Subject: hot air seam sealing machine

Hello,

We sew tents, tarpaulins and rain covers. We need a free-standing machine that makes the sewn seams waterproof: hot air melts the adhesive on a tape, and driven rollers press the tape onto the seam. Please plan for 300 machines a year.

Our seams are up to 10 m long and can lie 750 mm in from the right-hand edge of a panel. We seal at 2 to 20 m/min, and a heavy panel drags with up to 80 N. We need an adjustable press force that reaches at least 500 N, and a 20 mm opening for thick corners. The two plies stretch differently, so the operator must be able to trim one roller's speed against the other's. Both hands stay on the cloth.

The tape is 22 mm wide, in rolls of 200 mm on 2 inch cores. The machine must cut it at the end of a seam and bring up the next end by itself. The air should reach 550 °C at the outlet. Between seams, and if current or compressed air fails, the hot outlet must stand at least 100 mm clear of the rollers.

The machine may take up 1750 mm in width, 950 mm in depth and 1850 mm in height, and weigh 170 kg, as we roll machines between bays. The work surface should be 700 to 800 mm high and carry 20 kg of cloth anywhere on it.

We have 220 V single-phase sockets with 16 A, and compressed air at 5 bar through G1/4 couplings, of which 50 l/min is free for each machine. There is lint everywhere. Electrical equipment must follow EN 60204-1, with an emergency stop.

As we understand it, you machine, form sheet, weld and coat in your own shop, and have regular suppliers for castings, forgings, mouldings, extrusions, rubber, ceramics, springs, heat treatment and electronics.

Kind regards

## Design

**What the cloth asks of the frame**

The seam runs front to back for 10 m, with 750 mm of panel to its right. So the support must stand beside the rollers, and the space before and behind them stays open. At 5 bar a 40 mm cylinder presses with 1257 mm² × 0.5 MPa = 628 N, and that force tries to open the frame.

At 20 m/min a 65 mm roller turns at 98 rpm. I design for 122 rpm, which is 25 m/min.

| Choice | Taken | Rejected, and why |
|---|---|---|
| Frame | C-frame, column right of the seam | Column behind the rollers: with a 750 mm throat, a 10 m seam would run into it after 750 mm |
| Press cylinder | bore 40 | Bore 32 gives 402 N, under the 500 N asked |
| Lower roller drive | motor low at the column, chains up the post | Motor at the roller: an 86 mm square body on a 57 mm post, where the cloth hangs |
| Upper roller drive | its own stepper | A mechanical link to the lower roller: no speed trim without a variable gear |
| Hot outlet | swings sideways, then tips to the nip | Swing only: the outlet would sweep in about 2 mm over the lower roller, across cloth and tape |
| Process air | side channel blower | Compressed air: 150 l/min against the 50 l/min available |

**An open C from one tube**

Feet, beam, column and arm are all 120.65 × 69.85 × 4.76 steel tube. The vertical part of the press force, 590 N, acts 898 mm from the column's middle and gives 530 N m. Where the shaft openings weaken the column, its section modulus is about 33 cm³, so side bending gives 16 MPa. Stiffness matters more than strength. I estimate that the frame opens 2.2 mm at full force, still to be tested. The press stop allows for that.

The post is bolted to a pad with four M8 screws, so it can be shimmed until the rollers are parallel. Head and post top lean back 20°. This cuts the upper roller's overhang over the nip from 32 to 21 mm, and the operator sees the seam enter.

**Two rollers, two motors**

Both rollers are 65 × 30 silicone treads on keyed steel cores. The lower stepper gives 3.5 N m, or 108 N at the rim. Four 04C chains, all 1:1 on 15 teeth, cost about 3% each and leave 95 N. A motor at the post's foot would save one chain and the 962 mm base shaft. I accept both, to have the motor beside the column, where its cable comes down inside.

The upper roller rides on a 15 mm profile rail with its motor and chain. It lifts 25 mm, and a stop screw sets the end of its travel.

**550 °C at the nip, and away again**

A 24 ohm coil takes 220² / 24 = 2.0 kW. Air at 150 l/min is about 3 g/s and needs 3.2 W/K, so it warms by some 620 K. The coil sits in a ceramic core inside a stainless tube, lined with mica.

The nozzle narrows from the round tube to 27 × 6.5 mm outside, with a 24 × 3.5 slot. Working, its mouth is 22 mm from the nip. A small cylinder first tips it back 4°, which takes the mouth out in front of both rollers. A vane actuator then swings it 38° aside, where it blows into a waste air pipe. A perforated guard and glass-fibre wrap cover most of the gun's hot end; the nozzle's last 11 mm stay bare. The waste air pipe reaches up to 290 °C, so a second perforated guard stands 12 mm off it. Two screws free it for clearing lint.

**A tape end that finds the nip**

A 30 mm stroke on a 15 mm crank turns the 20 mm feed roller 90°, which is 15.7 mm of tape. Five strokes bring the cut end to the nip, and an air jet lays it on the roller. A one-way clutch lets the main rollers pull tape freely while sealing. The cutter is a 0.61 mm spring steel blade, sprung against a fixed edge.

**How 300 a year are made**

At this volume I choose stock tube, laser-cut sheet and machined blocks. Tooling is kept for shapes that need it.

| Pieces | Material | Process, and what it asks |
|---|---|---|
| Frame, post | S235 tube and plate | sawn, laser-cut, welded; pads are faced after welding |
| Covers, cabinet, console | DC01, 1.52 mm | laser or punch, bend, weld, powder coat; one thickness |
| Head housing, cap, slide, roller arm | aluminium 6061-T6 | milled from blocks |
| Roller and drive shafts, sprockets | C45 | turned, with milled teeth and key seats |
| Roller treads | silicone | moulded on their cores |
| Nozzle | stainless 304 | investment cast round a ceramic core; the wall grows from the mouth towards the gate |
| Heater tube, waste pipe, guards | stainless 304 | tube work, laser and bend |
| Element core | cordierite | extruded and fired; channels run straight through |
| Table | plywood, phenolic laminate | routed |
| Hose reducer | PA12 | printed; powder runs out of both spigots |

Bought: motors, drivers, cylinders, valves, rail, chains, bearings, blower, touch screen, foot switches, and castors for 75 kg each.

**Putting it together**

1. Weld and coat the frame; add castors, post and lower drive.
2. Fit head, slide and upper roller; shim the post.
3. Add feeder, cutter, swing unit and heater, then waste pipe, its guard and reel.
4. Mount blower, air unit, cabinet and console; lay hoses and wires.
5. Close the covers; fit table, ramp and pedals.

**Against the brief**

- Size: met, 1575 × 830 × 1640 with the pedal tray, inside 1750 × 950 × 1850.
- Mass: estimated at 150 kg of the 170 allowed, without the air tank and the nip guard; to be weighed at each castor, which may carry 75 kg. All four swivel for rolling between bays, and two have brakes.
- Panel to the right of the seam: met, 833 mm at nip height, up to the gusset's toe.
- Speed: met by calculation, 1 to 25 m/min. 80 N drag: to be tested. The lower roller pulls 95 N and the upper one 27 N, but the loss in the pressed treads comes off that. It may take 42 N at most, and has to be measured at full press force.
- Press force and opening: met by calculation, 628 N at 5 bar for the 500 N asked, and less by the console's regulator; 25 mm for the 20 mm asked.
- Speed trim: met, separate steppers. Hands free: met, two pedals.
- Tape: sizes met. Edge guides open to 24 mm, hubs are 50.4 mm, discs 234 mm. Cutting and re-feeding are to be tested.
- 550 °C: to be tested; about 640 °C before losses.
- Outlet clear of the rollers: met between seams, 120 mm parked against 100 mm. Without current the valves park it; under 3 bar the controls do. Both are to be tested, but a sudden loss of air is a miss: there is no air tank, so the gun may stop on its way. A small tank behind a non-return valve must feed the tipping cylinder and the swing actuator; its volume has to be worked out, and it needs a hand valve to vent it before service.
- Work surface: height met, 745 mm within 700 to 800; 20 kg met by calculation. With 200 N on the left front corner, the front rail sees 123 MPa if the board carries nothing; S235 yields at 235 MPa.
- Supply: met. Heater 9.1, blower 2.7, motor supply 0.9 and controls 0.3 make 13 A of the 16.
- Compressed air: met by calculation. Some 2 l a cycle at ten cycles a minute, plus 15 l/min for the jet, make 35 l/min of the 50, through a G1/4 coupling.
- Lint: to be tested. The cabinet's fan blows inwards through a filter mat, and a second mat covers the louvres; a fan that blows outwards would draw lint in round door, hose and cables. The mats slow the cooling air, so the cabinet's temperature has to be measured. The blower has an inlet filter, and the chains run inside post, covers and roller arm. Lint that settles on the waste air pipe or the hot nozzle can smoulder; how often both must be cleared has to be worked out before release.
- EN 60204-1: emergency stop fitted, but not yet shown to be safe enough; the rest has to be checked against the standard. A plain power button could cut the same circuits, but nobody would know it as an emergency stop. So the console has a red button, 40 mm across on a yellow disc, that latches and cuts heater, drives and valves. Once it is released, none of these runs until the operator touches Start on the screen. It works through a single contact; whether that is safe enough has to be worked out to ISO 13849-1.

Other weak spots:
- The nip has no finger guard. An interlocked guard must keep fingers from the nip, the nozzle's bare end and the mouth of the waste air pipe, yet pass 20 mm corners, clear the swinging gun and open for threading tape, with a sign that the nozzle stays hot; its distance has to be worked out to ISO 13857 and may cost some view of the seam. The pipe's own guard is open towards the head and at the top, and the bend at the pipe's mouth hangs 16 mm out below it, so the guard at the nip must cover that bend too. How hot the pipe's guard and its screws get has to be measured.
- Four chains in series add backlash, which has to be measured at the lower roller, and need monthly oil.
- After the air is shut off, the swing actuator stays under pressure to hold the gun parked, and with the tank the tipping cylinder will too; both must be vented by hand before service.

The air tank with its valves and the guard at the nip are not yet in the model that follows, and they hold up its release.

design.py (build123d, millimetres) builds the pieces and their assembly, and ends with product, the parts list, where each made piece names the folder of its shop programs. Its other words: bodies: what moves as one, the first standing still; joins: how the copies of a body hold; joints: a tree, each at 0 in the pose drawn; stops: copies that meet at the end of a range; loops: pins that close a linkage; couples: gears, screws, belts and cables; springs: their two ends; order: each copy with the way it comes from, and how far; show: about six seconds of the product at work; along: threaded on before the wire is fixed; beside: lies by the product; bends: pressed aside as the other moves; in_place: wound, tied or threaded where it sits; carries: the load of its use; yearly: how many are made in a year; spec: the ratings, loads, sizes and flows of such a product; aside: pushed off its place meanwhile; drives: what moves each axis; tools: tool points with their payload; harnesses: wires and cables with their ends, holds and runs, cut to length. Part 1 of 9:

FILE: design.py
"""Long-arm hot air seam sealing machine: 65 x 30 rollers, 1 to 25 m/min, 220 V, 3 kW."""
import math

from build123d import *


X, Y, Z = Vector(1, 0, 0), Vector(0, 1, 0), Vector(0, 0, 1)
CUT = Mode.SUBTRACT


def facing(at, way, turn=0):
    """A place whose z points along way, turned about it."""
    way = Vector(way)
    across = Y if abs(way.X) > 0.9 else X
    return Location(Plane(at, x_dir=across - way * way.dot(across), z_dir=way)) * Rot(0, 0, turn)


# Stock thicknesses
SHEET, HEAVY_SHEET, STRAP, PLATE = 1.52, 1.9, 3.04, 4.76
QUARTER, THREE_EIGHTHS, HALF, FIVE_EIGHTHS = 6.35, 9.53, 12.7, 15.88
EDGE_BREAK, SHORT_EDGE = 0.2, 25  # of cut edges that a hand meets; shorter ones belong to screw holes and bend reliefs

# Standard threads, bearings and clips
PITCHES = {3: 0.5, 4: 0.7, 5: 0.8, 6: 1, 8: 1.25, 12: 1.75}
G18, G14 = 9.73, 13.16
PIPE_THREADS = {5: (0.8, 4, 8), G18: (0.907, 6, 13), G14: (1.337, 7, 16)}  # of air fittings: pitch, length, across flats
TUBE_SOCKETS = {4: (10, 18.5, 15), 6: (12, 21, 17), 8: (14, 23, 18.5)}  # outside, length, depth
BEARINGS = {"6001": (12, 28, 8, 17.1), "6801": (12, 21, 5, 14.9)}  # bore, outside, width, over the inner ring
SEAT_6001, SEAT_6801 = 27.99, 20.99  # K7
BORE_GROOVE, SHAFT_GROOVE, BEARING_IN = (29.4, 1.3), (11.5, 1.1), 3.2  # DIN 472 28 and DIN 471 12; from a seat's mouth to its bearing
KEYWAYS = {12: (4, 7.8), 14: (5, 9.3)}  # DIN 6885 hubs: width, from the axis to the floor
KEYWAY_R, KEY_BEVEL = 0.5, 0.25
TIGHT = 0.02  # of a pin in its reamed hole
SHOULDER_THREADS = {6: (5, 9.5), 8: (6, 6.5)}  # ISO 7379: thread, its length; the M6 is cut down from 11 to clear the heater tube

# Frame: one rectangular tube throughout
TUBE_W, TUBE_H, TUBE_WALL, TUBE_R = 120.65, 69.85, 4.76, 7
FRONT, BASE_Z, COLUMN_X, ARM_X, ARM_Z, NIP_X = -30, 103, 800, 8, 1086, -38
BACK, MID, DECK = FRONT + TUBE_H, FRONT + TUBE_H / 2, BASE_Z + TUBE_H
COLUMN_MID, COLUMN_END, ARM_TOP, BEAM_X = COLUMN_X + TUBE_W / 2, COLUMN_X + TUBE_W, ARM_Z + TUBE_W, NIP_X + TUBE_W / 2
LEFT_TOE, RIGHT_TOE, HEEL, NOSE_R = -248, -386, 350, 50
CASTORS = [(NIP_X, -218), (NIP_X, 290), (COLUMN_MID, -328), (COLUMN_MID, 290)]
CASTOR_TURNS, CASTOR_H, CASTOR_TRAIL, WHEEL_D = [-10, 120, -62, -30], 100, 30, 75
GUSSET, NOSE_L, NOSE_CORNER, CASTOR_BOSS_D = 125, NOSE_R + 8, 5, 22
ARM_WAY = Pos(120, BACK, ARM_Z + TUBE_W / 2)  # where hoses and cables leave the arm
WAY_W, WAY_L, GROMMET_HOLE, GROMMET_BORE = 44, 84, 25, 20  # the lower motor's plug, 18 over its corners, passes the grommets
WAYS = [ARM_WAY * facing((0, 0, 0), Y), *[facing((x, MID, ARM_WAY.position.Z), X, 90) for x in (COLUMN_X + TUBE_WALL, COLUMN_END)]]
MOTOR_WAYS = [facing((COLUMN_X + 23, FRONT, 252), -Y), facing((COLUMN_END, MID, 560), X)]  # the lower motor's cable climbs in the column
FRAME_EARTH, FOOT_EARTH = facing((COLUMN_END, MID, 640), X), Pos(COLUMN_MID + 4, 284, DECK)
AIR_BRACKET_Z, AIR_BRACKET_H, AIR_BRACKET_OUT = 343, 103, 36
AIR_BRACKET_W, GUSSET_TOE, GUSSET_R, GUSSET_IN = 38, 5, 210, 12
BOSS_FLANGE_D, BOSS_H, CASTOR_STEM = 40, 22, 12
CHAIN_WINDOW_X, CHAIN_WINDOW_H, BASE_SHAFT_WAY, CONSOLE_WAY_D = (-26, 12), 56, 20, 30
DIAPHRAGM_Y, DIAPHRAGM_PLAY, FOOT_WINDOW = (FRONT, FRONT + TUBE_H - QUARTER), 0.6, (100, 52)  # under the column's walls

# Chains: 04C, all sprockets alike
CHAIN_PITCH, TEETH = 6.35, 15
PITCH_R = CHAIN_PITCH / 2 / math.sin(math.pi / TEETH)
SHORT_LINKS, POST_LINKS, NECK_LINKS, HEAD_LINKS = 48, 192, 60, 74
SHORT_RUN, POST_RUN, NECK_RUN, HEAD_RUN = [(links - TEETH) / 2 * CHAIN_PITCH for links in (SHORT_LINKS, POST_LINKS, NECK_LINKS, HEAD_LINKS)]
POST_CHAIN_X, CROSS_CHAIN_X, NECK_CHAIN_X, HEAD_CHAIN_X, MOTOR_CHAIN_X = -14, 12, 20, -35.6, 848.4
SPROCKET_D, TOOTH_W, TOOTH_SEAT, TOOTH_FLANK, SEAT_ANGLE = 33, 2.8, 1.75, 8, 120  # ISO 606
HUB_D, HUB_L, HUB_FILLET, HUB_SCREW_Z, HUB_KEY_Z = 23, 12, 0.6, 7.4, 6
KNEE_X = (POST_CHAIN_X - TOOTH_W / 2, NECK_CHAIN_X + TOOTH_W / 2)

# Post and lower drive
LEAN, ROLLER_D, ROLLER_W, CORE_D, LIFT, SHAFT_D = 20, 65, 30, 39, 25, 12
POST_Y, KNEE_Z, STEP_Z, POST_WIDE, POST_SLIM, NECK_L = -99, 798, 538, 73.025, 57.15, 81
POST_R, SLIM_WALL, SLIM_R, STEP_BEVEL, FLANGE_BEVEL = 6, 3, 4, 7, 1
FLANGE_W, FLANGE_L, FLANGE_TOP = 100, 136, DECK + HALF + FIVE_EIGHTHS
FLANGE_HOLES = [(x, y) for x in (-31, 31) for y in (-53, 53)]
PLATE_SCREWS, KNEE_SCREW_R, CHEEK_SCREWS, RAMP_SCREWS = (-22, 22), 23, (-28, -48), (-88, -118)
SPROCKET_WAY, CHEEK_SEAT, CHEEK_T, FORK_X = 34, 25, 7, -17
CHEEK_DOWELS = [(-5.5, -38), (5.5, -56)]
POST_OILER, POST_WINDOW, STEP_WAY = (12, 279), (48, -28, 26), 49  # y, z; width, bottom, top
BEARING_PLATE, PLATE_SINK, PLATE_TAKE_UP = (58, 47), 5.5, 12
FORK_R, FORK_RIGHT, FORK_FLOOR, FORK_SHOULDER, SPIGOT_END, CHAIN_GROOVE = 17, 16, -36, -20, -98, (10, 21)
CHEEK_W, CHEEK_R, CHEEK_SINK, SKIRT_L, SKIRT_R = 46, 21.5, 4, 8.5, 19.3
KNEE_FLANGE, KNEE_FLANGE_T, KNEE_BOSS = (62, 40), 4, (22, 6)  # diameter, across its flats; diameter, length
KNEE_SHOULDER, KNEE_BORE = 14.6, 18.5
HEAD_PLUGS, LEVEL_HOLES = [(12.5, -49), (20.5, -55)], [(x, y) for x in (-43, 43) for y in (-45, 45)]
LOWER_SHAFT_X, LOWER_KEY, UPPER_KEY_X, HUB_KEY_L, UPPER_COLLAR_D = (-21.5, 30), (5, 36), -8, 12, 15
LOWER_COLLAR_X, LOWER_SLIP_D, SLIP_6801, END_WASHER_T = CHEEK_SEAT - 1.5, 11.99, 21.01, 2.5  # g6 and H7: cheek and shaft draw out by hand for a change of roller
ROLLER_WASHER_D, ROLLER_WASHER_T, STAND_W, MOTOR_BRACKET_W = 20, 4, 54, 86
HATCH_Z, HATCH_L = -72, 138
HATCH_SCREWS = [(y, HATCH_Z + z) for y in (-20, 20) for z in (-63, 63)]
POST_SHAFT_Z = KNEE_Z - POST_RUN
BASE_SHAFT_Z = POST_SHAFT_Z - math.sqrt(SHORT_RUN**2 - (MID - POST_Y) ** 2)
MOTOR_X, MOTOR_Z, STAND_X = 826, 218, 45
STAND_ANGLE, MOTOR_ANGLE = (50.8, 76.2, HALF), (76.2, 88.9, QUARTER)  # foot, upright, wall
BASE_BAR = 15.875
MOTOR_Y = MID - math.sqrt(SHORT_RUN**2 - (BASE_SHAFT_Z - MOTOR_Z) ** 2)
MOTOR_FOOT_HOLES = [(x, y) for x in (44, 66) for y in (-26, 26)]
STAND_HOLES = [(20, y) for y in (-17, 17)]
NEMA34, NEMA23 = [[(a * pitch / 2, b * pitch / 2) for a in (-1, 1) for b in (-1, 1)] for pitch in (69.6, 47.14)]
LOWER_MOTOR_SOCKET, UPPER_MOTOR_SOCKET = facing((-12, 43, -104), Y), facing((0, 28.2, -66), Y)  # JST VH 4
KNEE = Pos(NIP_X, POST_Y, KNEE_Z)
NECK = KNEE * Rot(-LEAN, 0, 0)
POST_TOP = NECK * Pos(0, 0, NECK_RUN)  # middle of the lower roller; z up the leaning axis
MOTOR_AXIS = facing((MOTOR_X, MOTOR_Y, MOTOR_Z), X, 270)
BASE_AXIS = facing((NIP_X, MID, BASE_SHAFT_Z), X, 90)
POST_AXIS = facing((NIP_X, POST_Y, POST_SHAFT_Z), X, 270)
KNEE_AXIS = facing(KNEE.position, X, 90)
LOWER_AXIS = facing(POST_TOP.position, X, 270)
BEARING_PLATES = [facing((NIP_X + POST_WIDE / 2, POST_Y, POST_SHAFT_Z), X), facing((NIP_X - POST_WIDE / 2, POST_Y, POST_SHAFT_Z), -X), facing((COLUMN_END, MID, BASE_SHAFT_Z), X)]
STAND_SEAT = facing((STAND_X, MID, BASE_SHAFT_Z), -X)
KNEE_SCREWS = [(0, -KNEE_SCREW_R), (KNEE_SCREW_R * math.sin(math.radians(LEAN)), KNEE_SCREW_R * math.cos(math.radians(LEAN)))]

# Covers of the lower drive
COVER_TOP, COVER_X, COVER_Y, HOOD_X = 270, -62, (-27, 63), 10
COVER_SCREWS = [(x, 74) for x in (70, 380, 690)]
MOTOR_COVER_X, MOTOR_COVER_Y, MOTOR_COVER_R, TAB, TAB_HOLE, TAB_R = (626, 916), -165, 50, 25, 18, 7
TAB_SCREWS, COVER_PLUG_AT = (818, 896), (FRONT - 20, 13)
COVER_END, COVER_FLANGE, COVER_GAP, HOOD_L, HOOD_GAP = COLUMN_X - 0.5, 19, 2.5, 33, 5

# Table and ramp
TABLE_X, TABLE_Y, TABLE_Z, BOARD, LAMINATE = (-486, 852), (-316, -32), 745, 22, 1
RAIL_H, RAIL_W, RAIL_R, RAIL_X, RAIL_Y = 19.05, 38.1, 3, (-404, 809), (-276, -165)
RAIL_Z = TABLE_Z - LAMINATE - BOARD - RAIL_H
RIGHT_BRACKET_X, BRACKET_W = 826, 48
END_RAIL_X = (RAIL_X[0] - RAIL_H / 2, RAIL_X[1] + RAIL_H / 2)
TABLE_BOLTS = [(x, y) for x in (NIP_X, END_RAIL_X[1]) for y in RAIL_Y]
RAIL_BOLTS = [(END_RAIL_X[0], y) for y in RAIL_Y]
LEFT_BRACKET_SCREWS, RIGHT_BRACKET_SCREWS = (633, 670), (568, 672)
NUT_STRIP_W, NUT_STRIP_Z = FIVE_EIGHTHS, (STEP_Z + 15, LEFT_BRACKET_SCREWS[1] + 10)
RAMP = Pos(NIP_X, -88, 943) * Rot(38, 0, 0)  # top edge; the slope runs down -y, and under a hand its toe bears on the table
RAMP_L, RAMP_TOP_W, RAMP_FOOT_W = 276, 56, 74
RAMP_HEEL, RAMP_TOE, RAMP_LIP, RAMP_HOLES = 27, 22, 9, [(x, 17 - RAMP_L, 0) for x in (-20, 20)]
RAMP_STAY_W, RAMP_STAY_LAP, RAMP_STAY_FOOT, RAMP_SLOT = 16, 85, -135, 42
TABLE_R, TABLE_NOTCH_X, TABLE_NOTCH_Y = 14, (NIP_X - 50, NIP_X + 31), POST_Y - 31
LEFT_STRAP, RIGHT_STRAP, RIGHT_SLOT_X = (162, 91), (258, 158), -4  # reach, drop
LEFT_WEB, RIGHT_WEB, WEB_X = (158, 89, (-68, -37)), (246, 156, (-108, -55)), (-22, 12)  # reach, drop, waist

# Head: the origin is the middle of the raised upper roller, z up the leaning axis
HEAD = POST_TOP * Pos(0, 0, ROLLER_D + LIFT)
HOUSING_X, HOUSING_W, HOUSING_Z, RAIL_BED = (6, ARM_X - NIP_X), 104, (88, 228), 36
CAP_X, CAP_TOP = -50, HOUSING_Z[1] + FIVE_EIGHTHS
HOUSING_SCREWS, BED_SCREW = [(-39, 102), (-39, 135), (-39, 170)], (17, 98)
HOUSING_DOWELS = [(-16, 96), (-16, 160)]
CAP_TIE, HOUSING_TIES = (-22, 236), [(19, 196), (19, 152)]  # on the rear faces
TUBE_TIE = facing((CAP_X, -26, CAP_TIE[1]), -X)  # the air tubes pass the head on its cool cap, 95 from the waste air pipe
HEAD_TIES = [HEAD * facing((x, HOUSING_W / 2, z), Y) for x, z in (CAP_TIE, *HOUSING_TIES)]
CAP_SCREWS = [(x, y) for x in (16, 36) for y in (-39, 39)]
RAIL_SCREWS, CARRIAGE_Z, PRESS_X, LUG_Z, STOP_AT = (102, 162), 144, 19, (209, 221), (41, 16)
CARRIAGE_HOLES, PRESS_HOLES = [[(a * pitch / 2, b * pitch / 2) for a in (-1, 1) for b in (-1, 1)] for pitch in (26, 38)]
CASE_X, CASE_R, CASE_SCREWS = (-50, -16.5), 25, (105, 130, 160)
CASE_FLOOR = CASE_X[1] - HALF
CASE_SEAT = CASE_FLOOR + BEARING_IN
LID_SCREWS, LID_DOWELS, LID_TOP, MOTOR_PLATE_SCREWS = (40, 85), (28, 73), 104, (117.5, 145)
SLIDE_W, SLIDE_FOOT, SLIDE_LUG, STOP_LUG = 48, 95, 32, (48, 9, 23)  # the stop's lug: end, front, rear
GUIDE_W, GUIDE_H, GUIDE_L, CARRIAGE_GRIP, PRESS_ROD_OUT = 15, 28, 95, 11, 7
PRESS_STROKE, SILL_Z = 35, 175
GUIDE_FOOT = SILL_Z - GUIDE_L
PRESS_TRAVEL = LIFT + 6  # as the stop screw is set, which has 2 more in hand: under 630 N the treads give 3 and the frame 2.2
PRESS_L = 33 + PRESS_STROKE
HOUSING_WINDOW_Y, HOUSING_NOTCH = (-17, 26), (24, 30)
HOUSING_SINK, BED_SINK, CAP_SINK, CASE_SINK = 18, 4, 6.5, 15  # counterbores
CHAIN_ROOM, CHAIN_ISLAND, MOTOR_PLATE_W, MOTOR_PLATE_FLARE = 41, (17, HEAD_RUN - 58), 57, 38
UPPER_AXIS = HEAD * facing((0, 0, 0), X, 90)
HEAD_MOTOR_AXIS = HEAD * facing((CASE_X[0] - QUARTER, 0, HEAD_RUN), X, 270)

# Tape feeder and cutter, as (y, z) in the head
FEED_AT, FEED_D, PINCH_D, PINCH_WAY, LEVER_AT, SPRING_Z, LEVER_X = (-34, 52), 20, 22, 202, (-50, 72), 111, -36
PINCH_AT = (FEED_AT[0] + (FEED_D + PINCH_D) / 2 * math.cos(math.radians(PINCH_WAY)), FEED_AT[1] + (FEED_D + PINCH_D) / 2 * math.sin(math.radians(PINCH_WAY)))
CHEEK_X, FEEDER_SCREWS, FEEDER_CHEEK_SCREWS = 17, [(-22, 90), (-22, 113)], [(-31, 73), (-32, 35)]
FEEDER_FACE, FEEDER_SIDE, LEVER_T, PINCH_OPENS, PINCH_END = -33, LEVER_X + 4.2, 7.94, 10, 24
LEVER_STOP_AT, CUTTER_GUIDE_AT, JET_AT, JET_PORT_Y = (-46.5, 102), (-22.5, 14), (-43, 63.5), -30.5
JET_D, JET_WALL, JET_BEND_R = 4, 0.8, 8
JET_PATH = [(JET_AT[0], -32.7, JET_AT[1]), (JET_AT[0], -67, JET_AT[1]), (-6, -79, 48), (-2, -79, 1), (0, -52, -3)]
CRANK_R, FEED_SLOPE, FEED_STROKE, CRANK_X = 15, 36, 30, 32.5  # at mid stroke; a stroke feeds 15.7, and five bring the cut end to the nip
FEED_LINE = HEAD * Pos(CRANK_X, *FEED_AT) * Rot(FEED_SLOPE, 0, 0) * Pos(0, 0, -CRANK_R)  # the crank pin; y along the cylinder
FEED_CLIP_X, LEVER_SPACER_L = CASE_X[0] - 0.85, 9
FEED_LUG_Y, ANVIL_Z, CUT_STROKE, CUTTER_AT = 55, 25, 10, (-39, 4)
BLADE_SCREWS, ANVIL_SCREWS, CUTTER_SCREWS = (-6, 6), (-10, 4), [(-45.5, -45), (-32.5, -45)]
BLADE_W, BLADE_L, BLADE_SLANT, BLADE_BEVEL, ANVIL_T, ANVIL_BEVEL, ANVIL_SINK = 32, 26.5, 4, 25, 4, 60, 0.2
BLADE_T, BLADE_SET, BLADE_HORN, CUTTER_GUIDE_BORE = 0.61, 0.25, (3, 9), 4.03  # the blade is sprung against the fixed one by its set, with 9 N at the cut
CUTTER_PORTS = [Pos(-15, y, 0) * Rot(0, -50, 0) * Pos(0, 0, 12) for y in (-47, -32)]  # the mouths of its push-in elbows
FEED_L = 41 + FEED_STROKE
FEED_PORTS = (-5.5, 5.5 - FEED_L)
BACKSTOP, BACKSTOP_X, CLUTCH = (8, 12, 22), -37.7, (6, 10, 15)  # HFL0822 and HFL0615, whose bearing rollers carry the feed roller at its two ends: bore, outside, width
FEED_CORE_END = CHEEK_X - 0.2
CLUTCH_X = FEED_CORE_END - CLUTCH[2]
TAPE_W, SLEEVE_D, EDGE_GUIDE_D, EDGE_GUIDE_L, JET_VALVE_L = 22, 11, 18, 5, 16
FEED_SHAFT_D, PIN_SLIP, PIN_PRESS, CLUTCH_SEAT = 5.97, 5.9, 6.03, (CLUTCH[0], CLUTCH_X - 1, FEED_CORE_END)  # the seat is h5: diameter, from, to
FEEDER_TOP, CHEEK_TOP, JET_FACE, CUTTER_PAD_Y, BRIDGE_AT, FEED_BUSH_L = 120, 80, -42, -48.5, (-37, 66), 4
CHEEK_FRONT, CHEEK_WAIST = [(-57, CHEEK_TOP, 6), (-57, 64, 5), (-42, 60, 5)], (-12, 62, 6)
LEVER_FRONT, LEVER_BACK, LEVER_FOOT, FINGER_ROD_X, SPRING_GUIDE_Y = -59, -52, 37, -80, -76
LEVER_OUTLINE = [(LEVER_FRONT, LEVER_AT[1] - 10), (-60.5, LEVER_FOOT, 6), (-46.5, LEVER_FOOT, 6), (-43, LEVER_AT[1], 20), (LEVER_BACK, 100, 8), (LEVER_BACK, FEEDER_TOP, 1), (LEVER_FRONT, FEEDER_TOP, 1)]
CRANK_L, CRANK_T, CRANK_HUB_R, CRANK_SCREW_X, CLEVIS_Y = 27, 5, 7.5, -6.5, (-5.5, 30)
ANVIL_Y, ANVIL_W, HOLDER_Y, HOLDER_T, BLADE_Z = -31, 11, -69, 10, ANVIL_Z - BLADE_T + BLADE_SET  # the taut tape passes 1.8 before the fixed edge
CHUTE_Y, CHUTE_TOP, CHUTE_LIP_R = ANVIL_Y - ANVIL_W / 2 - 1.5, FEED_AT[1] - FEED_D / 2 - 1, 1  # the bar over the fixed blade strips a loose end off the feed roller and leads it past the edge
HOLDER_OUTLINE = [(-46, -3, 3), (-30, -3), (-24, 5, 5), (27, 5, 2), (27, 29), (19.5, 29), (19.5, BLADE_Z, 3.3), (-46, BLADE_Z)]
PINCH_SPRING = {"wire": 1, "outer": 8.4, "active_coils": 7, "free_length": 22.5, "fitted_length": 19}

# Hot air gun: the origin is where the swing axis meets the heater's; z up the heater, y towards the nip
SWING_AT, PARK, TIP_Z, HEATER_D, HEATER_Z = (0, -145, 170), 38, 54, 31.75, (-150, 198)
HEATER_LEADS = (-7.5, 7.5)  # live, neutral
INLET_Z, INLET_TURN, PROBE_Z, PROBE_TURN = HEATER_Z[1] - 26, -20, HEATER_Z[0] + 5, 124
INLET_IN_GUN, INLET_HOLE, CAP_SCREW_Z = Pos(0, 0, INLET_Z) * Rot(0, 0, INLET_TURN), 16, HEATER_Z[1] - 6
GUN = HEAD * Pos(SWING_AT) * Rot(0, PARK, 0)
REACH_X, REACH_Y, REACH_Z = (-46, -16), (-65, -30), 138
REACH_SCREWS, HEIGHT_SCREWS, JACK_PLATE_SCREWS, JACK_AT = [(-39, -41), (-23, -41)], [(-36, 152), (-36, 184)], [(-39, -56), (-23, -56)], (-28, -70)
ACTUATOR = HEAD * facing((0, REACH_Y[0] - THREE_EIGHTHS, SWING_AT[2]), -Y)
ACTUATOR_HOLES = [(18 * math.cos(math.radians(a)), 18 * math.sin(math.radians(a))) for a in (60, 180, 300)]
ACTUATOR_D, ACTUATOR_L, SWING_SHAFT_D, SWING_SHAFT_L = 63, 31, 10, 38
SWING_KEY, SWING_KEY_X, SWING_KEY_Z, SWING_KEYWAY = (3, 10), (3.2, 6.2), -6.5, 6.4  # DIN 6885: width, length; from the axis
YOKE_BOSS_Y, YOKE_SLIT, YOKE_CLAMP_AT = 24, 2.5, (30.25, -10)
ACTUATOR_PORTS = [Rot(0, 0, turn) * facing((ACTUATOR_D / 2 - 0.5, 0, z), X, 90) for turn, z in ((85, 8), (100, 23))]
SWING_THROTTLES = [ACTUATOR * port for port in ACTUATOR_PORTS]  # set for a swing of 0.6 s
YOKE_W, YOKE_Y, CLAMP_W, YOKE_SCREWS, TRUNNION_BORE = 63, (27, 36.5), 46, (14, 32), 8.03
CLAMP_LUG_Y, CLAMP_SCREW_AT, CLAMP_SLIT = -32, (-26, TIP_Z - 9), (2, 3.5)
CLAMP_H, CLAMP_Y, CLAMP_LUG_X, CLAMP_DECK, CLAMP_ARM_X, CLAMP_ARM_Y = 32, 21, 14.5, TIP_Z - 2, -4.7, -56
YOKE_HUB, YOKE_WAIST, YOKE_ARM_Z, YOKE_NOSE = (13, -16), (13, 30, 8), (TIP_Z - 11, TIP_Z + 13), -11
HEIGHT_SLIDE_END, HEIGHT_SLIDE_Z, JACK_PLATE_END, JACK_PLATE_Y, SLIDE_TAKE_UP, ACTUATOR_GRIP = 25, (-30, 28), REACH_X[1], (-79, -50), 8, 4
BUFFER_X, BUFFER_D, BUFFER_L, ROD_END, EYE_R, EYE_T = -6, 14, 34, 80, 8.5, 9
TIPPER_PAD, TIPPER_SIDE = 40, [(-2, 8), (20, 8), (32, 50, 10), (103, 54, 4), (106, 89, 4), (21, 92, 6), (-2, 50, 10)]
CAP_D, CAP_SKIRT, CAP_H, CAP_ROOM = 39, 12, 25, (28, 16)  # the room for the terminals: diameter, height
GRIP_D, GRIP_GAP, GRIP_SEAT, GRIP_Z = 3.6, 0.6, 7, (CAP_ROOM[1] + CAP_H) / 2  # the rear half of the cap's top clamps both wires
TERMINAL, TERMINAL_STOP, TERMINAL_SCREWS = (24, 12, 15), 8, (3.5, 10)
HEATER_STUD = GUN * Rot(0, 0, 85) * facing((HEATER_D / 2, 0, 135), X)
HEATER_WALL, INLET_D, INLET_WALL, INLET_BEND_R, INLET_PATH = 1.5, 15.875, 1.2, 32, [(-11.5, 0, 0), (-38, 0, 0), (-57, 0, -33)]
PROBE_IN_GUN, PROBE_D, WRAP_L = Pos(0, 0, PROBE_Z) * Rot(0, 0, PROBE_TURN), 1, 132  # the thermocouple enters along -x
NOZZLE_SOCKET_D, NOZZLE_BORE, NOZZLE_SOCKET_L, NOZZLE_FLOOR = 36, 31.85, 16, 3  # the nozzle slips over the tube's end, under the wrap
NOZZLE_TOP, LUG_R, LUG_W, LUG_BACK, NOZZLE_SCREW_Z, SCREW_SEAT_D = HEATER_Z[0] + NOZZLE_SOCKET_L, 24, 11, 23, HEATER_Z[0] + 9, 2.5  # a lug at its rear takes gland and set screw
NOZZLE_SCREW_L, SCREW_POINT_D = 8, 1
NOZZLE_SCREW = facing((0, (HEATER_D - SCREW_SEAT_D + SCREW_POINT_D) / 2 + NOZZLE_SCREW_L, NOZZLE_SCREW_Z), Y)
PROBE_GLAND, PROBE_THREAD, PROBE_GLAND_L = PROBE_IN_GUN * facing((LUG_R, 0, 0), X), (6, 6), 13
PROBE_BEND_R, PROBE_LOOP, PROBE_HOLE, WRAP_TURNS = 5, (47, 90), 3, 10  # the loop: how far out, and where it is back on the tube
TIPPER_IN_GUN = Pos(0, -56, -61) * Rot(8, 0, 0)  # rear face of the advance cylinder
TIPPER, EYE_Z, ADVANCE, STOP_GAP = GUN * TIPPER_IN_GUN, 106, 5, 2.6
EYE = (TIPPER_IN_GUN * Pos(0, 0, EYE_Z)).position
TIPPER_SCREWS, TIPPER_PORTS, BUFFER_AT, EARTH_AT = [(-13, -13), (13, -13)], (12, 44), (-36, 24), (-6, -50)
THROTTLES = [TIPPER * facing((0, -19.75, z), -Y, turn) for z, turn in zip(TIPPER_PORTS, (5, -22))]
# Nozzle sections: y, z, slope from upright, width, thickness
NOZZLE = [(0, -150, 0, HEATER_D, HEATER_D), (6, -175, 26, 31, 29), (24, -202, 45, 30, 26), (49, -223, 61, 29, 19), (77, -234.5, 77, 28, 11.5), (103, -238, 86, 27, 6.5)]
NOZZLE_WALL, NOZZLE_TAPER = 1.5, 0.25  # at the mouth; it thickens so much at each section towards the casting's gate
GUARD = [(-56, -148), (-17, -227), (37, -262), (92, -263)]
GUARD_W, GUARD_DEPTHS, GUARD_HOLE, GUARD_PITCH = 33, [(19, 21), (21, 30), (30, 27), (18, 6)], 5, 9
GUARD_BACK_ROWS, GUARD_WING_ROWS = [(-7.5, 7.5), (0,)], [(9, 22), (15.5,)]  # staggered, and clear of the bends
WASTE_PIPE_D, WASTE_WALL, WASTE_BEND_R = 31.75, 1.2, 48
WASTE_PATH = [(0, -WASTE_BEND_R - 3, 0), (0, 0, 0), (0, 0, 262)]
WASTE_IN_HEAD = Pos(-176.5, 11, -13.5) * Rot(7, 0, 0) * Rot(0, 0, 35)  # its mouth is centred on the parked nozzle's jet
PIPE_GUARD, PIPE_GUARD_GAP, PIPE_GUARD_SCREWS = HEAD * WASTE_IN_HEAD * Rot(0, 0, -35), 12, (64, 220)  # z up the pipe, x towards the head
PIPE_GUARD_HALF = WASTE_PIPE_D / 2 + PIPE_GUARD_GAP + SHEET
STAY_SCREWS = [(-40, -16), (-22, -16)]
STAY_TIES, TIE_SPAN, TIE_HOLE = {"signals": -68, "power": -82}, 14, 6.5  # at the end that the cap cools
STAY_Y, STAY_T, STAY_BEND_R, STAY_DROP, STAY_END = (-10, 26), QUARTER, 12, 48, -13

# Heating element: 8.4 m of 0.8 FeCrAl wire have 24 ohms and take 2 kW, which heat 150 l/min of air by 620 K
# That flow loses 75 mbar at most in hose, coils and nozzle; the relief valve holds 100, so the gate valve sets 85 to 175 l/min
ELEMENT_D, ELEMENT_Z, CHANNEL_D, CHANNEL_CIRCLE = 26.5, (-135, 30), 6.5, 17
CHANNELS = [place.position for place in PolarLocations(CHANNEL_CIRCLE / 2, 6, 120).locations]
COIL_WIRE, COIL_R, COIL_TURNS, COIL_OVERHANG, COIL_END_Z, COIL_TAIL, TAIL_BEND_R = 0.8, 2.55, 87, 0.5, 36, 12, 1.5
BLOCK_D, BLOCK_Z, BLOCK_POCKET, BLOCK_PIN_L = 28.4, (HEATER_Z[1] - 14, HEATER_Z[1]), (9, 7), 6
BLOCK_SEAL, SEAL_GROOVE, SEAL_Z = (25, 2), (25.5, 2.7), BLOCK_Z[0] + 3.2  # bore, cord; diameter, width
SEAL_LEAD_L, SEAL_LEAD_ANGLE, SEAL_LEAD_R = 2, 15, 2  # ISO 3601-2 lead-in at the tube's mouth, rounded into the bore
LINER_D, LINER_WALL, LINER_Z, LINER_START, LINER_WRAP = 28.25, 0.5, (HEATER_Z[0] + 0.2, BLOCK_Z[0]), 93, 354  # rolled with an open seam
LINER_WINDOWS = [(180 + INLET_TURN, 70, (INLET_Z - 8, INLET_Z + 8)), (PROBE_TURN, 10, (LINER_Z[0], PROBE_Z + 3))]  # bearing, angle across, heights
TIE_ROD_D, TIE_ROD_WAY, TIE_ROD_THREAD, BEAD_D, BEAD_L = 3, 3.3, 8, 6, 4
TIE_NUT_Z = (ELEMENT_Z[0] - BEAD_L, BLOCK_Z[1] - BLOCK_POCKET[1])
LEAD_D, LEAD_Z, SPLICE_D, SPLICE_L, FUSE_L = 1.5, (COIL_END_Z + 1, HEATER_Z[1] + 7), 3.3, 15, 50
SHORT_LEAD_L = (LEAD_Z[1] - LEAD_Z[0] - FUSE_L) / 2 - 1
FUSE = GUN * Pos(HEATER_LEADS[0], 0, sum(LEAD_Z) / 2)  # in the cold air over the coil, whose heat reaches it if the air fails
SPLICES = [FUSE * Pos(0, 0, side * (FUSE_L + 1) / 2) for side in (-1, 1)]
HEATER_TOP = GUN * Pos(0, 0, HEATER_Z[1])

# Reel, as (y, z) in the head
REEL_AT, REEL_D, REEL_GAP, GUIDE_AT, REEL_ARM_SCREWS = (57, 560), 234, 18, (36, 395), [(22, 236), (42, 236)]
REEL_AXIS, GUIDE_AXIS = HEAD * facing((0, *REEL_AT), X), HEAD * facing((0, *GUIDE_AT), X)
TAPE_BAR_AT, TAPE_BAR_D, TAPE_BAR_R = (-31, -31), PLATE, 8
TAPE_BAR_PATH = [(0, 0, -14), (0, 0, 34), (0, -25, 34), (53, -25, 34)]
DISC_T, REEL_SPRING_L, SPINDLE_D, JOURNAL_D, REEL_STUD = 3, 14, 12.7, 10, (11, 91)
REEL_ARM_T, SPINDLE_TAIL, SPINDLE_FLATS, BRAKE_WASHER_L, BRAKE_HOLE = 7.94, 15, 8.5, 5, (10.2, 8.7, 1)
REEL_HUB_D, DISC_BORE, BRAKE_WASHER_D, GUIDE_ROD_END, COLLAR_D, COLLAR_L = 50.4, 20, 38, 95, 16, 8  # the hubs take a 2 inch core
REEL_HUB_L, REEL_OPENS = REEL_GAP / 2 + DISC_T + 0.5, 9  # the right half slides on the spindle, and the spring clamps the roll between the discs
REEL_NUT_RIM, LEVER_PEG_D, LEVER_PEGS = 2, 2.5, [Vector(14, side * 3.5) for side in (-1, 1)]
REEL_SPRING = {"wire": 1.6, "outer": 22, "active_coils": 3, "free_length": 18, "fitted_length": REEL_SPRING_L}
REEL_BRAKE = REEL_AXIS * Pos(0, 0, REEL_HUB_L)
COLLARS = [GUIDE_AXIS * Pos(0, 0, -TAPE_W / 2 - 0.5 - COLLAR_L) * Rot(0, 0, -70), GUIDE_AXIS * Pos(0, 0, TAPE_W / 2 + 0.5) * Rot(0, 0, 115)]

# Cabinet: the origin is its lower front left corner
CABINET_X, CABINET_Z, CABINET_W, CABINET_L, CABINET_H, DOOR_W, DOOR_GAP = 884, 459, 141, 352, 760, 26.5, 1.5
CABINET = Pos(CABINET_X, FRONT - SHEET, CABINET_Z)
DOOR = CABINET * Pos(CABINET_W + DOOR_GAP + DOOR_W, 0, 0)
LOUVRES, LOUVRE_PITCH, LOUVRE_AT, LOUVRE = 21, 18, (72, 228), (56, 12, 4)
CABINET_LIP, CABINET_FLANGE, CAM_REACH, CAM_W = 20, 28, 53, 18
SOCKET_D, SOCKET_AT, HOSE_AT, LATCH_AT, HINGE_Z = 20, (70, 41), (112, 254.5), (67, 416), (110, 650)
CABINET_SCREWS = [(-14, z) for z in (60, 380, 700)]
PANEL_STUDS = [(y, z) for y in (95, 325) for z in (60, 735)]
HINGE_X, HINGE_OUT = CABINET_W - 4, 5.5
HINGES = [CABINET * Pos(HINGE_X, CABINET_L + HINGE_OUT, z) for z in HINGE_Z]
DOOR_OPENS, DOOR_STOP_W, DOOR_STOP_SPAN = 110, 42, (10, 29)  # the span is along the door's rear flange, from the hinge
LATCH = DOOR * facing((0, *LATCH_AT), X)
LATCH_SCREWS, LATCH_GRIP = (-24, -72), DOOR_W + DOOR_GAP + SHEET + 0.1
SOCKET = CABINET * facing((SOCKET_AT[0], 0, SOCKET_AT[1]), -Y)
HOSE_LEAN, HOSE_HOLE, HOSE_GRIP = 19, 46, 22
HOSE_END = CABINET * Pos(*HOSE_AT, 8) * Rot(0, -HOSE_LEAN, 0) * Pos(0, 0, HOSE_GRIP)
REDUCER_OUTLET, REDUCER_TAP, CUFF_D, CUFF_L = (0, -36, 18), 40, 22, 16
ORIFICE_D, ORIFICE_Y, TAP_PITCH = 11.5, -12.5, 15  # 75 l/min, half the working flow, lose the airflow switch's 2 mbar across it
CUFFS = [HOSE_END * facing(REDUCER_OUTLET, -Y), GUN * INLET_IN_GUN * facing(INLET_PATH[2], (Vector(INLET_PATH[2]) - Vector(INLET_PATH[1])).normalized())]

# On the cabinet's walls, with z inwards
FAN, MAIN_SWITCH, CORD_ENTRY, DOOR_BOND = [CABINET * facing((x, CABINET_L - SHEET, z), -Y) for x, z in ((75, 672), (112, 215), (116, 130), (110, 625))]
FAN_W, FAN_T, FAN_FLANGE, FAN_BORE, VENT_W, VENT_PITCH = 80, 25, 4, 76, 5, 8
FILTER_FRAME_T, FILTER_COVER_T, LOUVRE_MAT = 5, 14, ((40, 102), (224, 604), 4)  # the mat: x, z, thickness
FAN_HOLES, SWITCH_HOLES = [[(a * pitch / 2, b * pitch / 2) for a in (-1, 1) for b in (-1, 1)] for pitch in (71.5, 36)]
SWITCH_L, SWITCH_PLATE, SWITCH_CLAMPS = 34, 5, {"in": -12, "out": 12}
FLOOR_ENTRIES = [CABINET * Pos(122, y, SHEET) for y in (172, 204)]  # compressed air, blower lead
DUMP_VALVE, DUMP_W, DUMP_BODY_L, DUMP_THREAD_L, DUMP_L = FLOOR_ENTRIES[0] * facing((0, 0, -SHEET), -Z), 20, 24, 10, 54
DUMP_MOUTHS, DUMP_KNOB = [facing((0, 0, 36), Z), facing((0, 0, 36 - DUMP_L), -Z)], facing((DUMP_W / 2, 0, 13), X, 90)
GLANDS = {16: (19, 22, 8), 20: (25, 27, 8.5)}  # across flats, height, bore as tightened
EARTH_STUDS = [CABINET * Pos(80, 92, SHEET), DOOR_BOND, DOOR * facing((-SHEET, 310, 500), -X), FRAME_EARTH, FOOT_EARTH]
EARTHED = ("floor", "wall", "door", "frame", "foot")
STUD_FLANGE, TAG_T = 1, 1
DOOR_SWITCH, DOOR_SWITCH_HOLES, DOOR_SWITCH_H = CABINET * facing((CABINET_W, 14, 545), X), [(0, -20), (0, 20)], 12
DOOR_MAGNET = DOOR_SWITCH * facing((0, 0, DOOR_GAP + DOOR_W - SHEET), -Z)
TIE_BASE_H = 6
TIE_BASES = [*[CABINET * facing((117, SHEET, z), Y, 90) for z in (190, 560)], *[facing((COLUMN_END, MID, CABINET_Z + z), X, 90) for z in (330, 470)]]

# Mounting plate, seen through the door: x to the rear, y up
PANEL_W, PANEL_SPAN, PANEL_T, STANDOFF = 256, (50, 745), 2.66, 15
PANEL_Y = (PANEL_STUDS[0][0] + PANEL_STUDS[-1][0]) / 2
PANEL = CABINET * facing((SHEET + STANDOFF + PANEL_T, PANEL_Y, 0), X)
ISLAND, AIRFLOW_SWITCH, HEAT_SINK, DIN_RAIL = [PANEL * Pos(at) for at in ((-22, 100), (55, 138), (101, 117), (14.5, 292))]
UPPER_DRIVER, LOWER_DRIVER, SUPPLY_RAIL = [PANEL * Pos(x, 487) for x in (-72, -4, 74)]
VALVE_JOBS, VALVE_PITCH, VALVE_H, VALVE_OUTLETS = ("cutter", "feed", "advance", "swing", "press"), 19, 27, (-9.5, 9.5)
MANIFOLD_L, MANIFOLD_H, MANIFOLD_PORTS = len(VALVE_JOBS) * VALVE_PITCH + 22, 25, (-20, 0, 20)  # exhaust, supply, exhaust
CHECK_PLATE, VALVE_SCREWS, VALVE_GRIP = 10, [(-5.5, -24), (5.5, 24)], 25  # the plate lies under the swing valve alone
VALVE_X = [(k - (len(VALVE_JOBS) - 1) / 2) * VALVE_PITCH for k in range(len(VALVE_JOBS))]
VALVES = [ISLAND * Pos(x, 0, MANIFOLD_H + CHECK_PLATE * (job == "swing")) for x, job in zip(VALVE_X, VALVE_JOBS)]
SINK_H, RELAY_POLE, RELAY_DECK = 50, 12.7, 14
SWING_VALVE = VALVES[VALVE_JOBS.index("swing")]
MANIFOLD_THREADS = [(station + x, y) for station in VALVE_X for x, y in VALVE_SCREWS]
PRESSURE_SWITCH, PRESSURE_SWITCH_L = ISLAND * facing((MANIFOLD_L / 2, 0, MANIFOLD_H / 2), X), 34
LOWER_DRIVER_CASE, UPPER_DRIVER_CASE = (48, 151, 86), (34, 118, 66)
DRIVER_SOCKETS = {"motor": (-32, 5.08, 4), "supply": (-8, 5.08, 2), "signals": (32, 3.81, 3)}  # y, pitch, pins
ISLAND_HOLES, DIN_HOLES, SUPPLY_RAIL_HOLES = [(-53, -10), (53, 10)], [(x, 0) for x in (-100, 0, 100)], [(-37.5, 0), (37.5, 0)]
LOWER_DRIVER_HOLES, UPPER_DRIVER_HOLES, SINK_HOLES, RELAY_HOLES, AIRFLOW_HOLES = [[(0, -pitch / 2), (0, pitch / 2)] for pitch in (141, 110, 90, 47.6, 44)]
BOARD_W, BOARD_L, BOARD_T, BOARD_RISE = 180, 90, 1.6, 10
CONTROLLER = PANEL * Pos(-88, 648, BOARD_RISE)
BOARD_HOLES = [(x, y) for x in (5, 75, BOARD_W - 5) for y in (5, BOARD_L - 5)]
SOCKET_PITCH = 3.81
BOARD_SOCKETS = {"J1": (164, 8, False), "J2": (136, 8, False), "J3": (97, 8, False), "J4": (24, 8, False), "J5": (54, 8, False),  # x, y, upright
                 "J6": (12, 32, True), "J7": (12, 61, True), "J8": (14, 78, True)}

# Slotted ducts: a riser at the front edge, and three that cross the plate
DUCT_H, DUCT_WALL, DUCT_PITCH, DUCT_SLOT, DUCT_SILL = 60, 1.5, 20, 10, 8
RISER_X, RISER_FOOT, RISER_W, RISER_L, DUCT_X, DUCT_W, DUCT_L, DUCT_Y = -113, 190, 30, 440, -96, 25, 220, (210, 380, 600)
RISER, DUCTS = PANEL * Pos(RISER_X, RISER_FOOT) * Rot(0, 0, 90), [PANEL * Pos(DUCT_X, y) for y in DUCT_Y]
RISER_HOLES, DUCT_HOLES = [[(x, 0) for x in (40, length - 40)] for length in (RISER_L, DUCT_L)]
PANEL_UNITS = {  # place, M4 holes, thickness under the screws
    "valves": (ISLAND, ISLAND_HOLES, MANIFOLD_H), "device rail": (DIN_RAIL, DIN_HOLES, 1), "supply rail": (SUPPLY_RAIL, SUPPLY_RAIL_HOLES, 1),
    "lower driver": (LOWER_DRIVER, LOWER_DRIVER_HOLES, 4), "upper driver": (UPPER_DRIVER, UPPER_DRIVER_HOLES, 4), "heat sink": (HEAT_SINK, SINK_HOLES, 4),
    "airflow switch": (AIRFLOW_SWITCH, AIRFLOW_HOLES, 4), "riser": (RISER, RISER_HOLES, DUCT_WALL), **{f"duct {k}": (duct, DUCT_HOLES, DUCT_WALL) for k, duct in enumerate(DUCTS, 1)},
}

# Devices for the 35 rail: width, height, depth, nose, shoulder, and rows of clamps as side, height, poles, pitch
RAIL_DEVICES = {
    "Rail end clamp": (9.5, 45, 28, 20, 18, {}),
    "Earth terminals": (24.8, 48, 40, 24, 30, {"top": (1, 18, 4, 6.2), "bottom": (-1, 18, 4, 6.2)}),
    "Blower relay": (16, 78, 62, 30, 40, {"coil": (1, 38, 2, 7), "in": (1, 16, 2, 7), "out": (-1, 16, 2, 7)}),
    "Drive relay": (16, 78, 62, 30, 40, {"coil": (1, 30, 2, 7), "in": (-1, 12, 2, 7), "out": (-1, 30, 2, 7)}),
    "Control supply": (40, 90, 94, 66, 84, {"in": (-1, 20, 3, 5), "out": (1, 42, 2, 5)}),
    "Contactor": (45, 85, 97, 51, 68, {"in": (1, 20, 4, 10), "out": (-1, 20, 4, 10), "coil": (1, 44, 2, 10)}),
    "Neutral terminals": (18.6, 48, 40, 24, 30, {"top": (1, 18, 3, 6.2), "bottom": (-1, 18, 3, 6.2)}),
    "Live terminals": (18.6, 48, 40, 24, 30, {"top": (1, 18, 3, 6.2), "bottom": (-1, 18, 3, 6.2)}),
    **dict.fromkeys(("Blower breaker", "Circuit breaker"), (17.8, 85, 68, 45, 44, {"in": (-1, 20, 2, 8.9), "out": (1, 20, 2, 8.9)})),
    "Motor supply": (63, 125, 113, 95, 105, {"clamps": (-1, 20, 7, 6.35)}),  # L, N, PE, and twice plus and minus
}
RAILS = [(DIN_RAIL, ["Rail end clamp", "Earth terminals", "Blower relay", "Control supply", "Contactor", "Neutral terminals", "Live terminals", "Blower breaker", "Circuit breaker", "Rail end clamp"]),
         (SUPPLY_RAIL, ["Rail end clamp", "Motor supply", "Drive relay", "Rail end clamp"])]


def on_rail(device):
    """The places of a device, packed with its neighbours about the middle of their rail."""
    rows = [(rail, names, [RAIL_DEVICES[name][0] for name in names]) for rail, names in RAILS]
    return [rail * Pos(sum(widths[:k]) + (widths[k] - sum(widths)) / 2, 0, 2) for rail, names, widths in rows for k, name in enumerate(names) if name == device]


# Console: the origin is its lower front left corner
CONSOLE_X, CONSOLE_W, CONSOLE_L, CONSOLE_H, CONSOLE_BEVEL, CONSOLE_PAD = 173, 462, 98, 114, 9, 2
CONSOLE = Pos(CONSOLE_X, FRONT, ARM_TOP + CONSOLE_PAD)
SCREEN_AT, GAUGE_AT, KNOB_AT, BUTTON_AT = (101, 50), (242, 58), (333, 58), (410, 58)
SCREEN, GAUGE, KNOB, BUTTON = [CONSOLE * facing((x, 0, z), -Y) for x, z in (SCREEN_AT, GAUGE_AT, KNOB_AT, BUTTON_AT)]
SCREEN_GLASS, SCREEN_OVERLAY = ((-52, 50), 58), ((-63, 64), (-34, 35), 1.5)
SCREEN_CUT_OUT, GAUGE_HOLE, KNOB_HOLE, BUTTON_HOLE, CONSOLE_LIP, BACK_SCREW_Z = (131, 79), 43, 30.5, 22.3, 22, 13
GAUGE_L, REGULATOR_L, BUTTON_L, SCREEN_SOCKET = 36, 45, 48, (15, -22, -32)
GAUGE_SCREWS = [(26 * math.cos(math.radians(a)), 26 * math.sin(math.radians(a))) for a in (90, 210, 330)]
CONSOLE_SCREWS, CONSOLE_WAY, CONSOLE_BACK_SCREWS = [(x, 35) for x in (20, 195, 442)], (288, 35), (30, 231, 432)
TIE_BASES += [CONSOLE * Pos(x, 74, SHEET) for x in (205, 352)]
LAMP, LAMP_SCREW = Pos(103, 2, ARM_TOP), Pos(-124, -8, 11) * Rot(60, 0, 0) * Pos(0, 0, 6.5)

# Blower and air
BLOWER_Y, BLOWER_H, MOUNT_H, PORT_Y, PORT_Z = 178, 128, 20, 45, 42
BLOWER = Pos(COLUMN_MID, BLOWER_Y, DECK + MOUNT_H)
BLOWER_FEET = [(x, y) for x in (-35, 42) for y in (-92, 92)]
BLOWER_EARTH = (-5, 96, 10)  # a boss on its foot, for the strap that bridges the rubber mounts
G1, G1_PITCH, G12, G12_PITCH = 33.25, 2.309, 20.96, 1.814

PORT_X, NIPPLE_L, ELBOW_H = 85, 101, 42
ELBOW = BLOWER * Pos(PORT_X + NIPPLE_L, PORT_Y, PORT_Z)
VALVE = ELBOW * Pos(0, 0, ELBOW_H)
RELIEF_PORT, RELIEF_L = facing((-66, 32, 0), Y), 44  # lets off what the heater doesn't take, so that the blower stays cool
VALVE_BODY = VALVE * Rot(0, 0, -24)
AIR_UNIT = Pos(COLUMN_END + AIR_BRACKET_OUT, MID, 370)
AIR_UNIT_SCREWS = (-8, 22)
AIR_UNIT_X, AIR_UNIT_PORTS, FILTER_Y, GATE_L, BLOWER_HOSE_Z = 33, (-22, 80), 3, 54, 61
PLUG_PAIRS = [GUN * Pos(-81, 20, 147) * Rot(0, 25, 180), Pos(1052, 150, 366) * Rot(0, -12, 0)]  # thermocouple, blower

# Pedals
TRAY_W, TRAY_L, TRAY_NOTCH, TRAY_FOOT = 566, 222, (132, 158), 3
TRAY_RIM, TRAY_CREST, TRAY_NOSE_R = 26, (81, 53), 14
TRAY = Pos(382, -468, TRAY_FOOT) * Rot(0, 0, -1)
PEDALS_IN_TRAY = [Pos(side * 160, 16, HEAVY_SHEET) * Rot(0, 0, -side * 18) for side in (-1, 1)]
PEDALS = [TRAY * place for place in PEDALS_IN_TRAY]
PEDAL_EARS, PEDAL_HINGE, TRAY_GLAND = [(0, 0), (-30, 159), (30, 159)], (0, 26, 13), (218, 16)
PEDAL_ENTRY, PEDAL_GLAND = facing((0, 149.5, 12), Y), (10, 5, 15)  # thread, its length, height
GLAND = TRAY * facing((TRAY_GLAND[0], TRAY_L, TRAY_GLAND[1]), Y)
TRAY_FEET = [(side * 254, y) for side in (-1, 1) for y in (30, 191)]
TRAY_TIE, TRAY_JOINT = (120, 202), (82, 202, HEAVY_SHEET + 12)


# ---------------------------------------------------------------- Features that many pieces share

def span(size):
    return size if isinstance(size, tuple) else (-size / 2, size / 2)


def block(x, y, z, mode=Mode.ADD):
    """A box; each size is (from, to), or a width about zero."""
    spans = [span(size) for size in (x, y, z)]
    with Locations(tuple((a + b) / 2 for a, b in spans)):
        Box(*(abs(b - a) for a, b in spans), mode=mode)


def rods(d, places, way, length, mode=Mode.ADD):
    with Locations(*(facing(at, way) for at in places)):
        Cylinder(d / 2, length, align=(Align.CENTER, Align.CENTER, Align.MIN), mode=mode)


def holes(d, places, way, depth):
    rods(d, places, way, depth, CUT)


def drilled(d, places, way, depth):
    """Blind holes that end in the drill's point."""
    for at in places:
        turned((0, 0), (d / 2, 0), (d / 2, depth), (0, depth + 0.3 * d), at=facing(at, way), mode=CUT)


def tapped(d, places, way, depth):
    """Blind threads, drilled three pitches deeper."""
    holes(d, places, way, depth)
    drilled(round(d - PITCHES[d], 1), places, way, depth + 3 * PITCHES[d])


def outline(*points):
    """A face through corners (u, v) or (u, v, radius)."""
    corners, path = [Vector(p[0], p[1]) for p in points], []
    for k, (corner, point) in enumerate(zip(corners, points)):
        if len(point) < 3 or not point[2]:
            path.append([corner])
            continue
        back, on = (corners[k - 1] - corner).normalized(), (corners[(k + 1) % len(corners)] - corner).normalized()
        half = math.acos(back.dot(on)) / 2
        leg = point[2] / math.tan(half)
        path.append([corner + back * leg, corner + (back + on).normalized() * point[2] * (1 / math.sin(half) - 1), corner + on * leg])
    edges = []
    for here, there in zip(path, path[1:] + path[:1]):
        if len(here) == 3:
            edges.append(Edge.make_three_point_arc(*here))
        if (there[0] - here[-1]).length > 1e-6:
            edges.append(Edge.make_line(here[-1], there[0]))
    return Face(Wire(edges))


def oblong(u, v, radius=0):
    (u0, u1), (v0, v1) = span(u), span(v)
    return outline((u0, v0, radius), (u1, v0, radius), (u1, v1, radius), (u0, v1, radius))


def slot(u, v, d, along_u=0, along_v=0):
    return oblong((u - (d + along_u) / 2, u + (d + along_u) / 2), (v - (d + along_v) / 2, v + (d + along_v) / 2), d / 2)


def folded(thickness, *points):
    """The section of a bent sheet that lies to the left of the points; a third number is a bend's inner radius."""
    corners, near, far = [Vector(p[0], p[1]) for p in points], [], []
    ways = [(b - a).normalized() for a, b in zip(corners, corners[1:])]
    for corner, point, before, after in zip(corners, points, ways[:1] + ways, ways + ways[-1:]):
        other = corner + Z.cross(before + after) * (thickness / (1 + before.dot(after)))
        turn, inner = before.cross(after).Z, point[2] if len(point) > 2 else thickness
        radii = (0, 0) if abs(turn) < 1e-9 else (inner + thickness, inner) if turn > 0 else (inner, inner + thickness)
        near.append((corner.X, corner.Y, radii[0]))
        far.append((other.X, other.Y, radii[1]))
    return outline(*near, *far[::-1])


def prism(face, axis, size, mode=Mode.ADD, at=Location()):
    """Extrudes a face along X (u, v are y, z), Y (x, z) or Z (x, y)."""
    start, end = span(size)
    plane = Plane.YZ if axis is X else Plane.XZ if axis is Y else Plane.XY
    extrude(face.moved(at * Pos(axis * start) * Location(plane)), amount=end - start, dir=way_of(at, axis), mode=mode)


def turned(*points, at=Location(), mode=Mode.ADD):
    """Revolves corners (radius, z) about z."""
    revolve(outline(*points).moved(at * Location(Plane.XZ)), Axis.Z.located(at), mode=mode)


def countersinks(d, places, way, depth):
    """Clearance holes for ISO 10642 screws."""
    for at in places:
        turned((0, 0), (1.12 * d, 0), (0.55 * d, 0.57 * d), (0.55 * d, depth), (0, depth), at=facing(at, way), mode=CUT)


def hexagon(across):
    return outline(*((across / math.sqrt(3) * math.cos(k * math.pi / 3), across / math.sqrt(3) * math.sin(k * math.pi / 3)) for k in range(6)))


def box_tube(u, v, wall, radius, axis, size):
    (u0, u1), (v0, v1) = span(u), span(v)
    prism(oblong(u, v, radius), axis, size)
    prism(oblong((u0 + wall, u1 - wall), (v0 + wall, v1 - wall), radius - wall), axis, size, CUT)


def angle_section(wide, high, wall):
    return outline((0, 0), (wide, 0), (wide, wall), (wall, wall), (wall, high), (0, high))


def key_seat(z, length):
    """DIN 6885, 4 wide, in a 12 shaft along z."""
    prism(slot(0, z, 4, along_v=length - 4), X, (3.5, 7), CUT)


def keyway(bore, length):
    wide, floor = KEYWAYS[bore]
    prism(oblong((-wide / 2, floor), wide, KEYWAY_R), Z, length, CUT)


def clipped_seat(mouth=Location()):
    """Housing seat 6001 in a half-inch wall, between a lip and the groove of a circlip."""
    groove_d, groove_w = BORE_GROOVE
    lip = BEARING_IN + BEARINGS["6001"][2]
    steps = [(SEAT_6001, 0, BEARING_IN - groove_w), (groove_d, BEARING_IN - groove_w, BEARING_IN), (SEAT_6001, BEARING_IN, lip), (25, lip, HALF)]
    turned((0, 0), *[(d / 2, z) for d, start, end in steps for z in (start, end)], (0, HALF), at=mouth, mode=CUT)


def point_of(place, *at):
    return (place * Pos(*at)).position


def way_of(place, way):
    return (place * Pos(way)).position - place.position
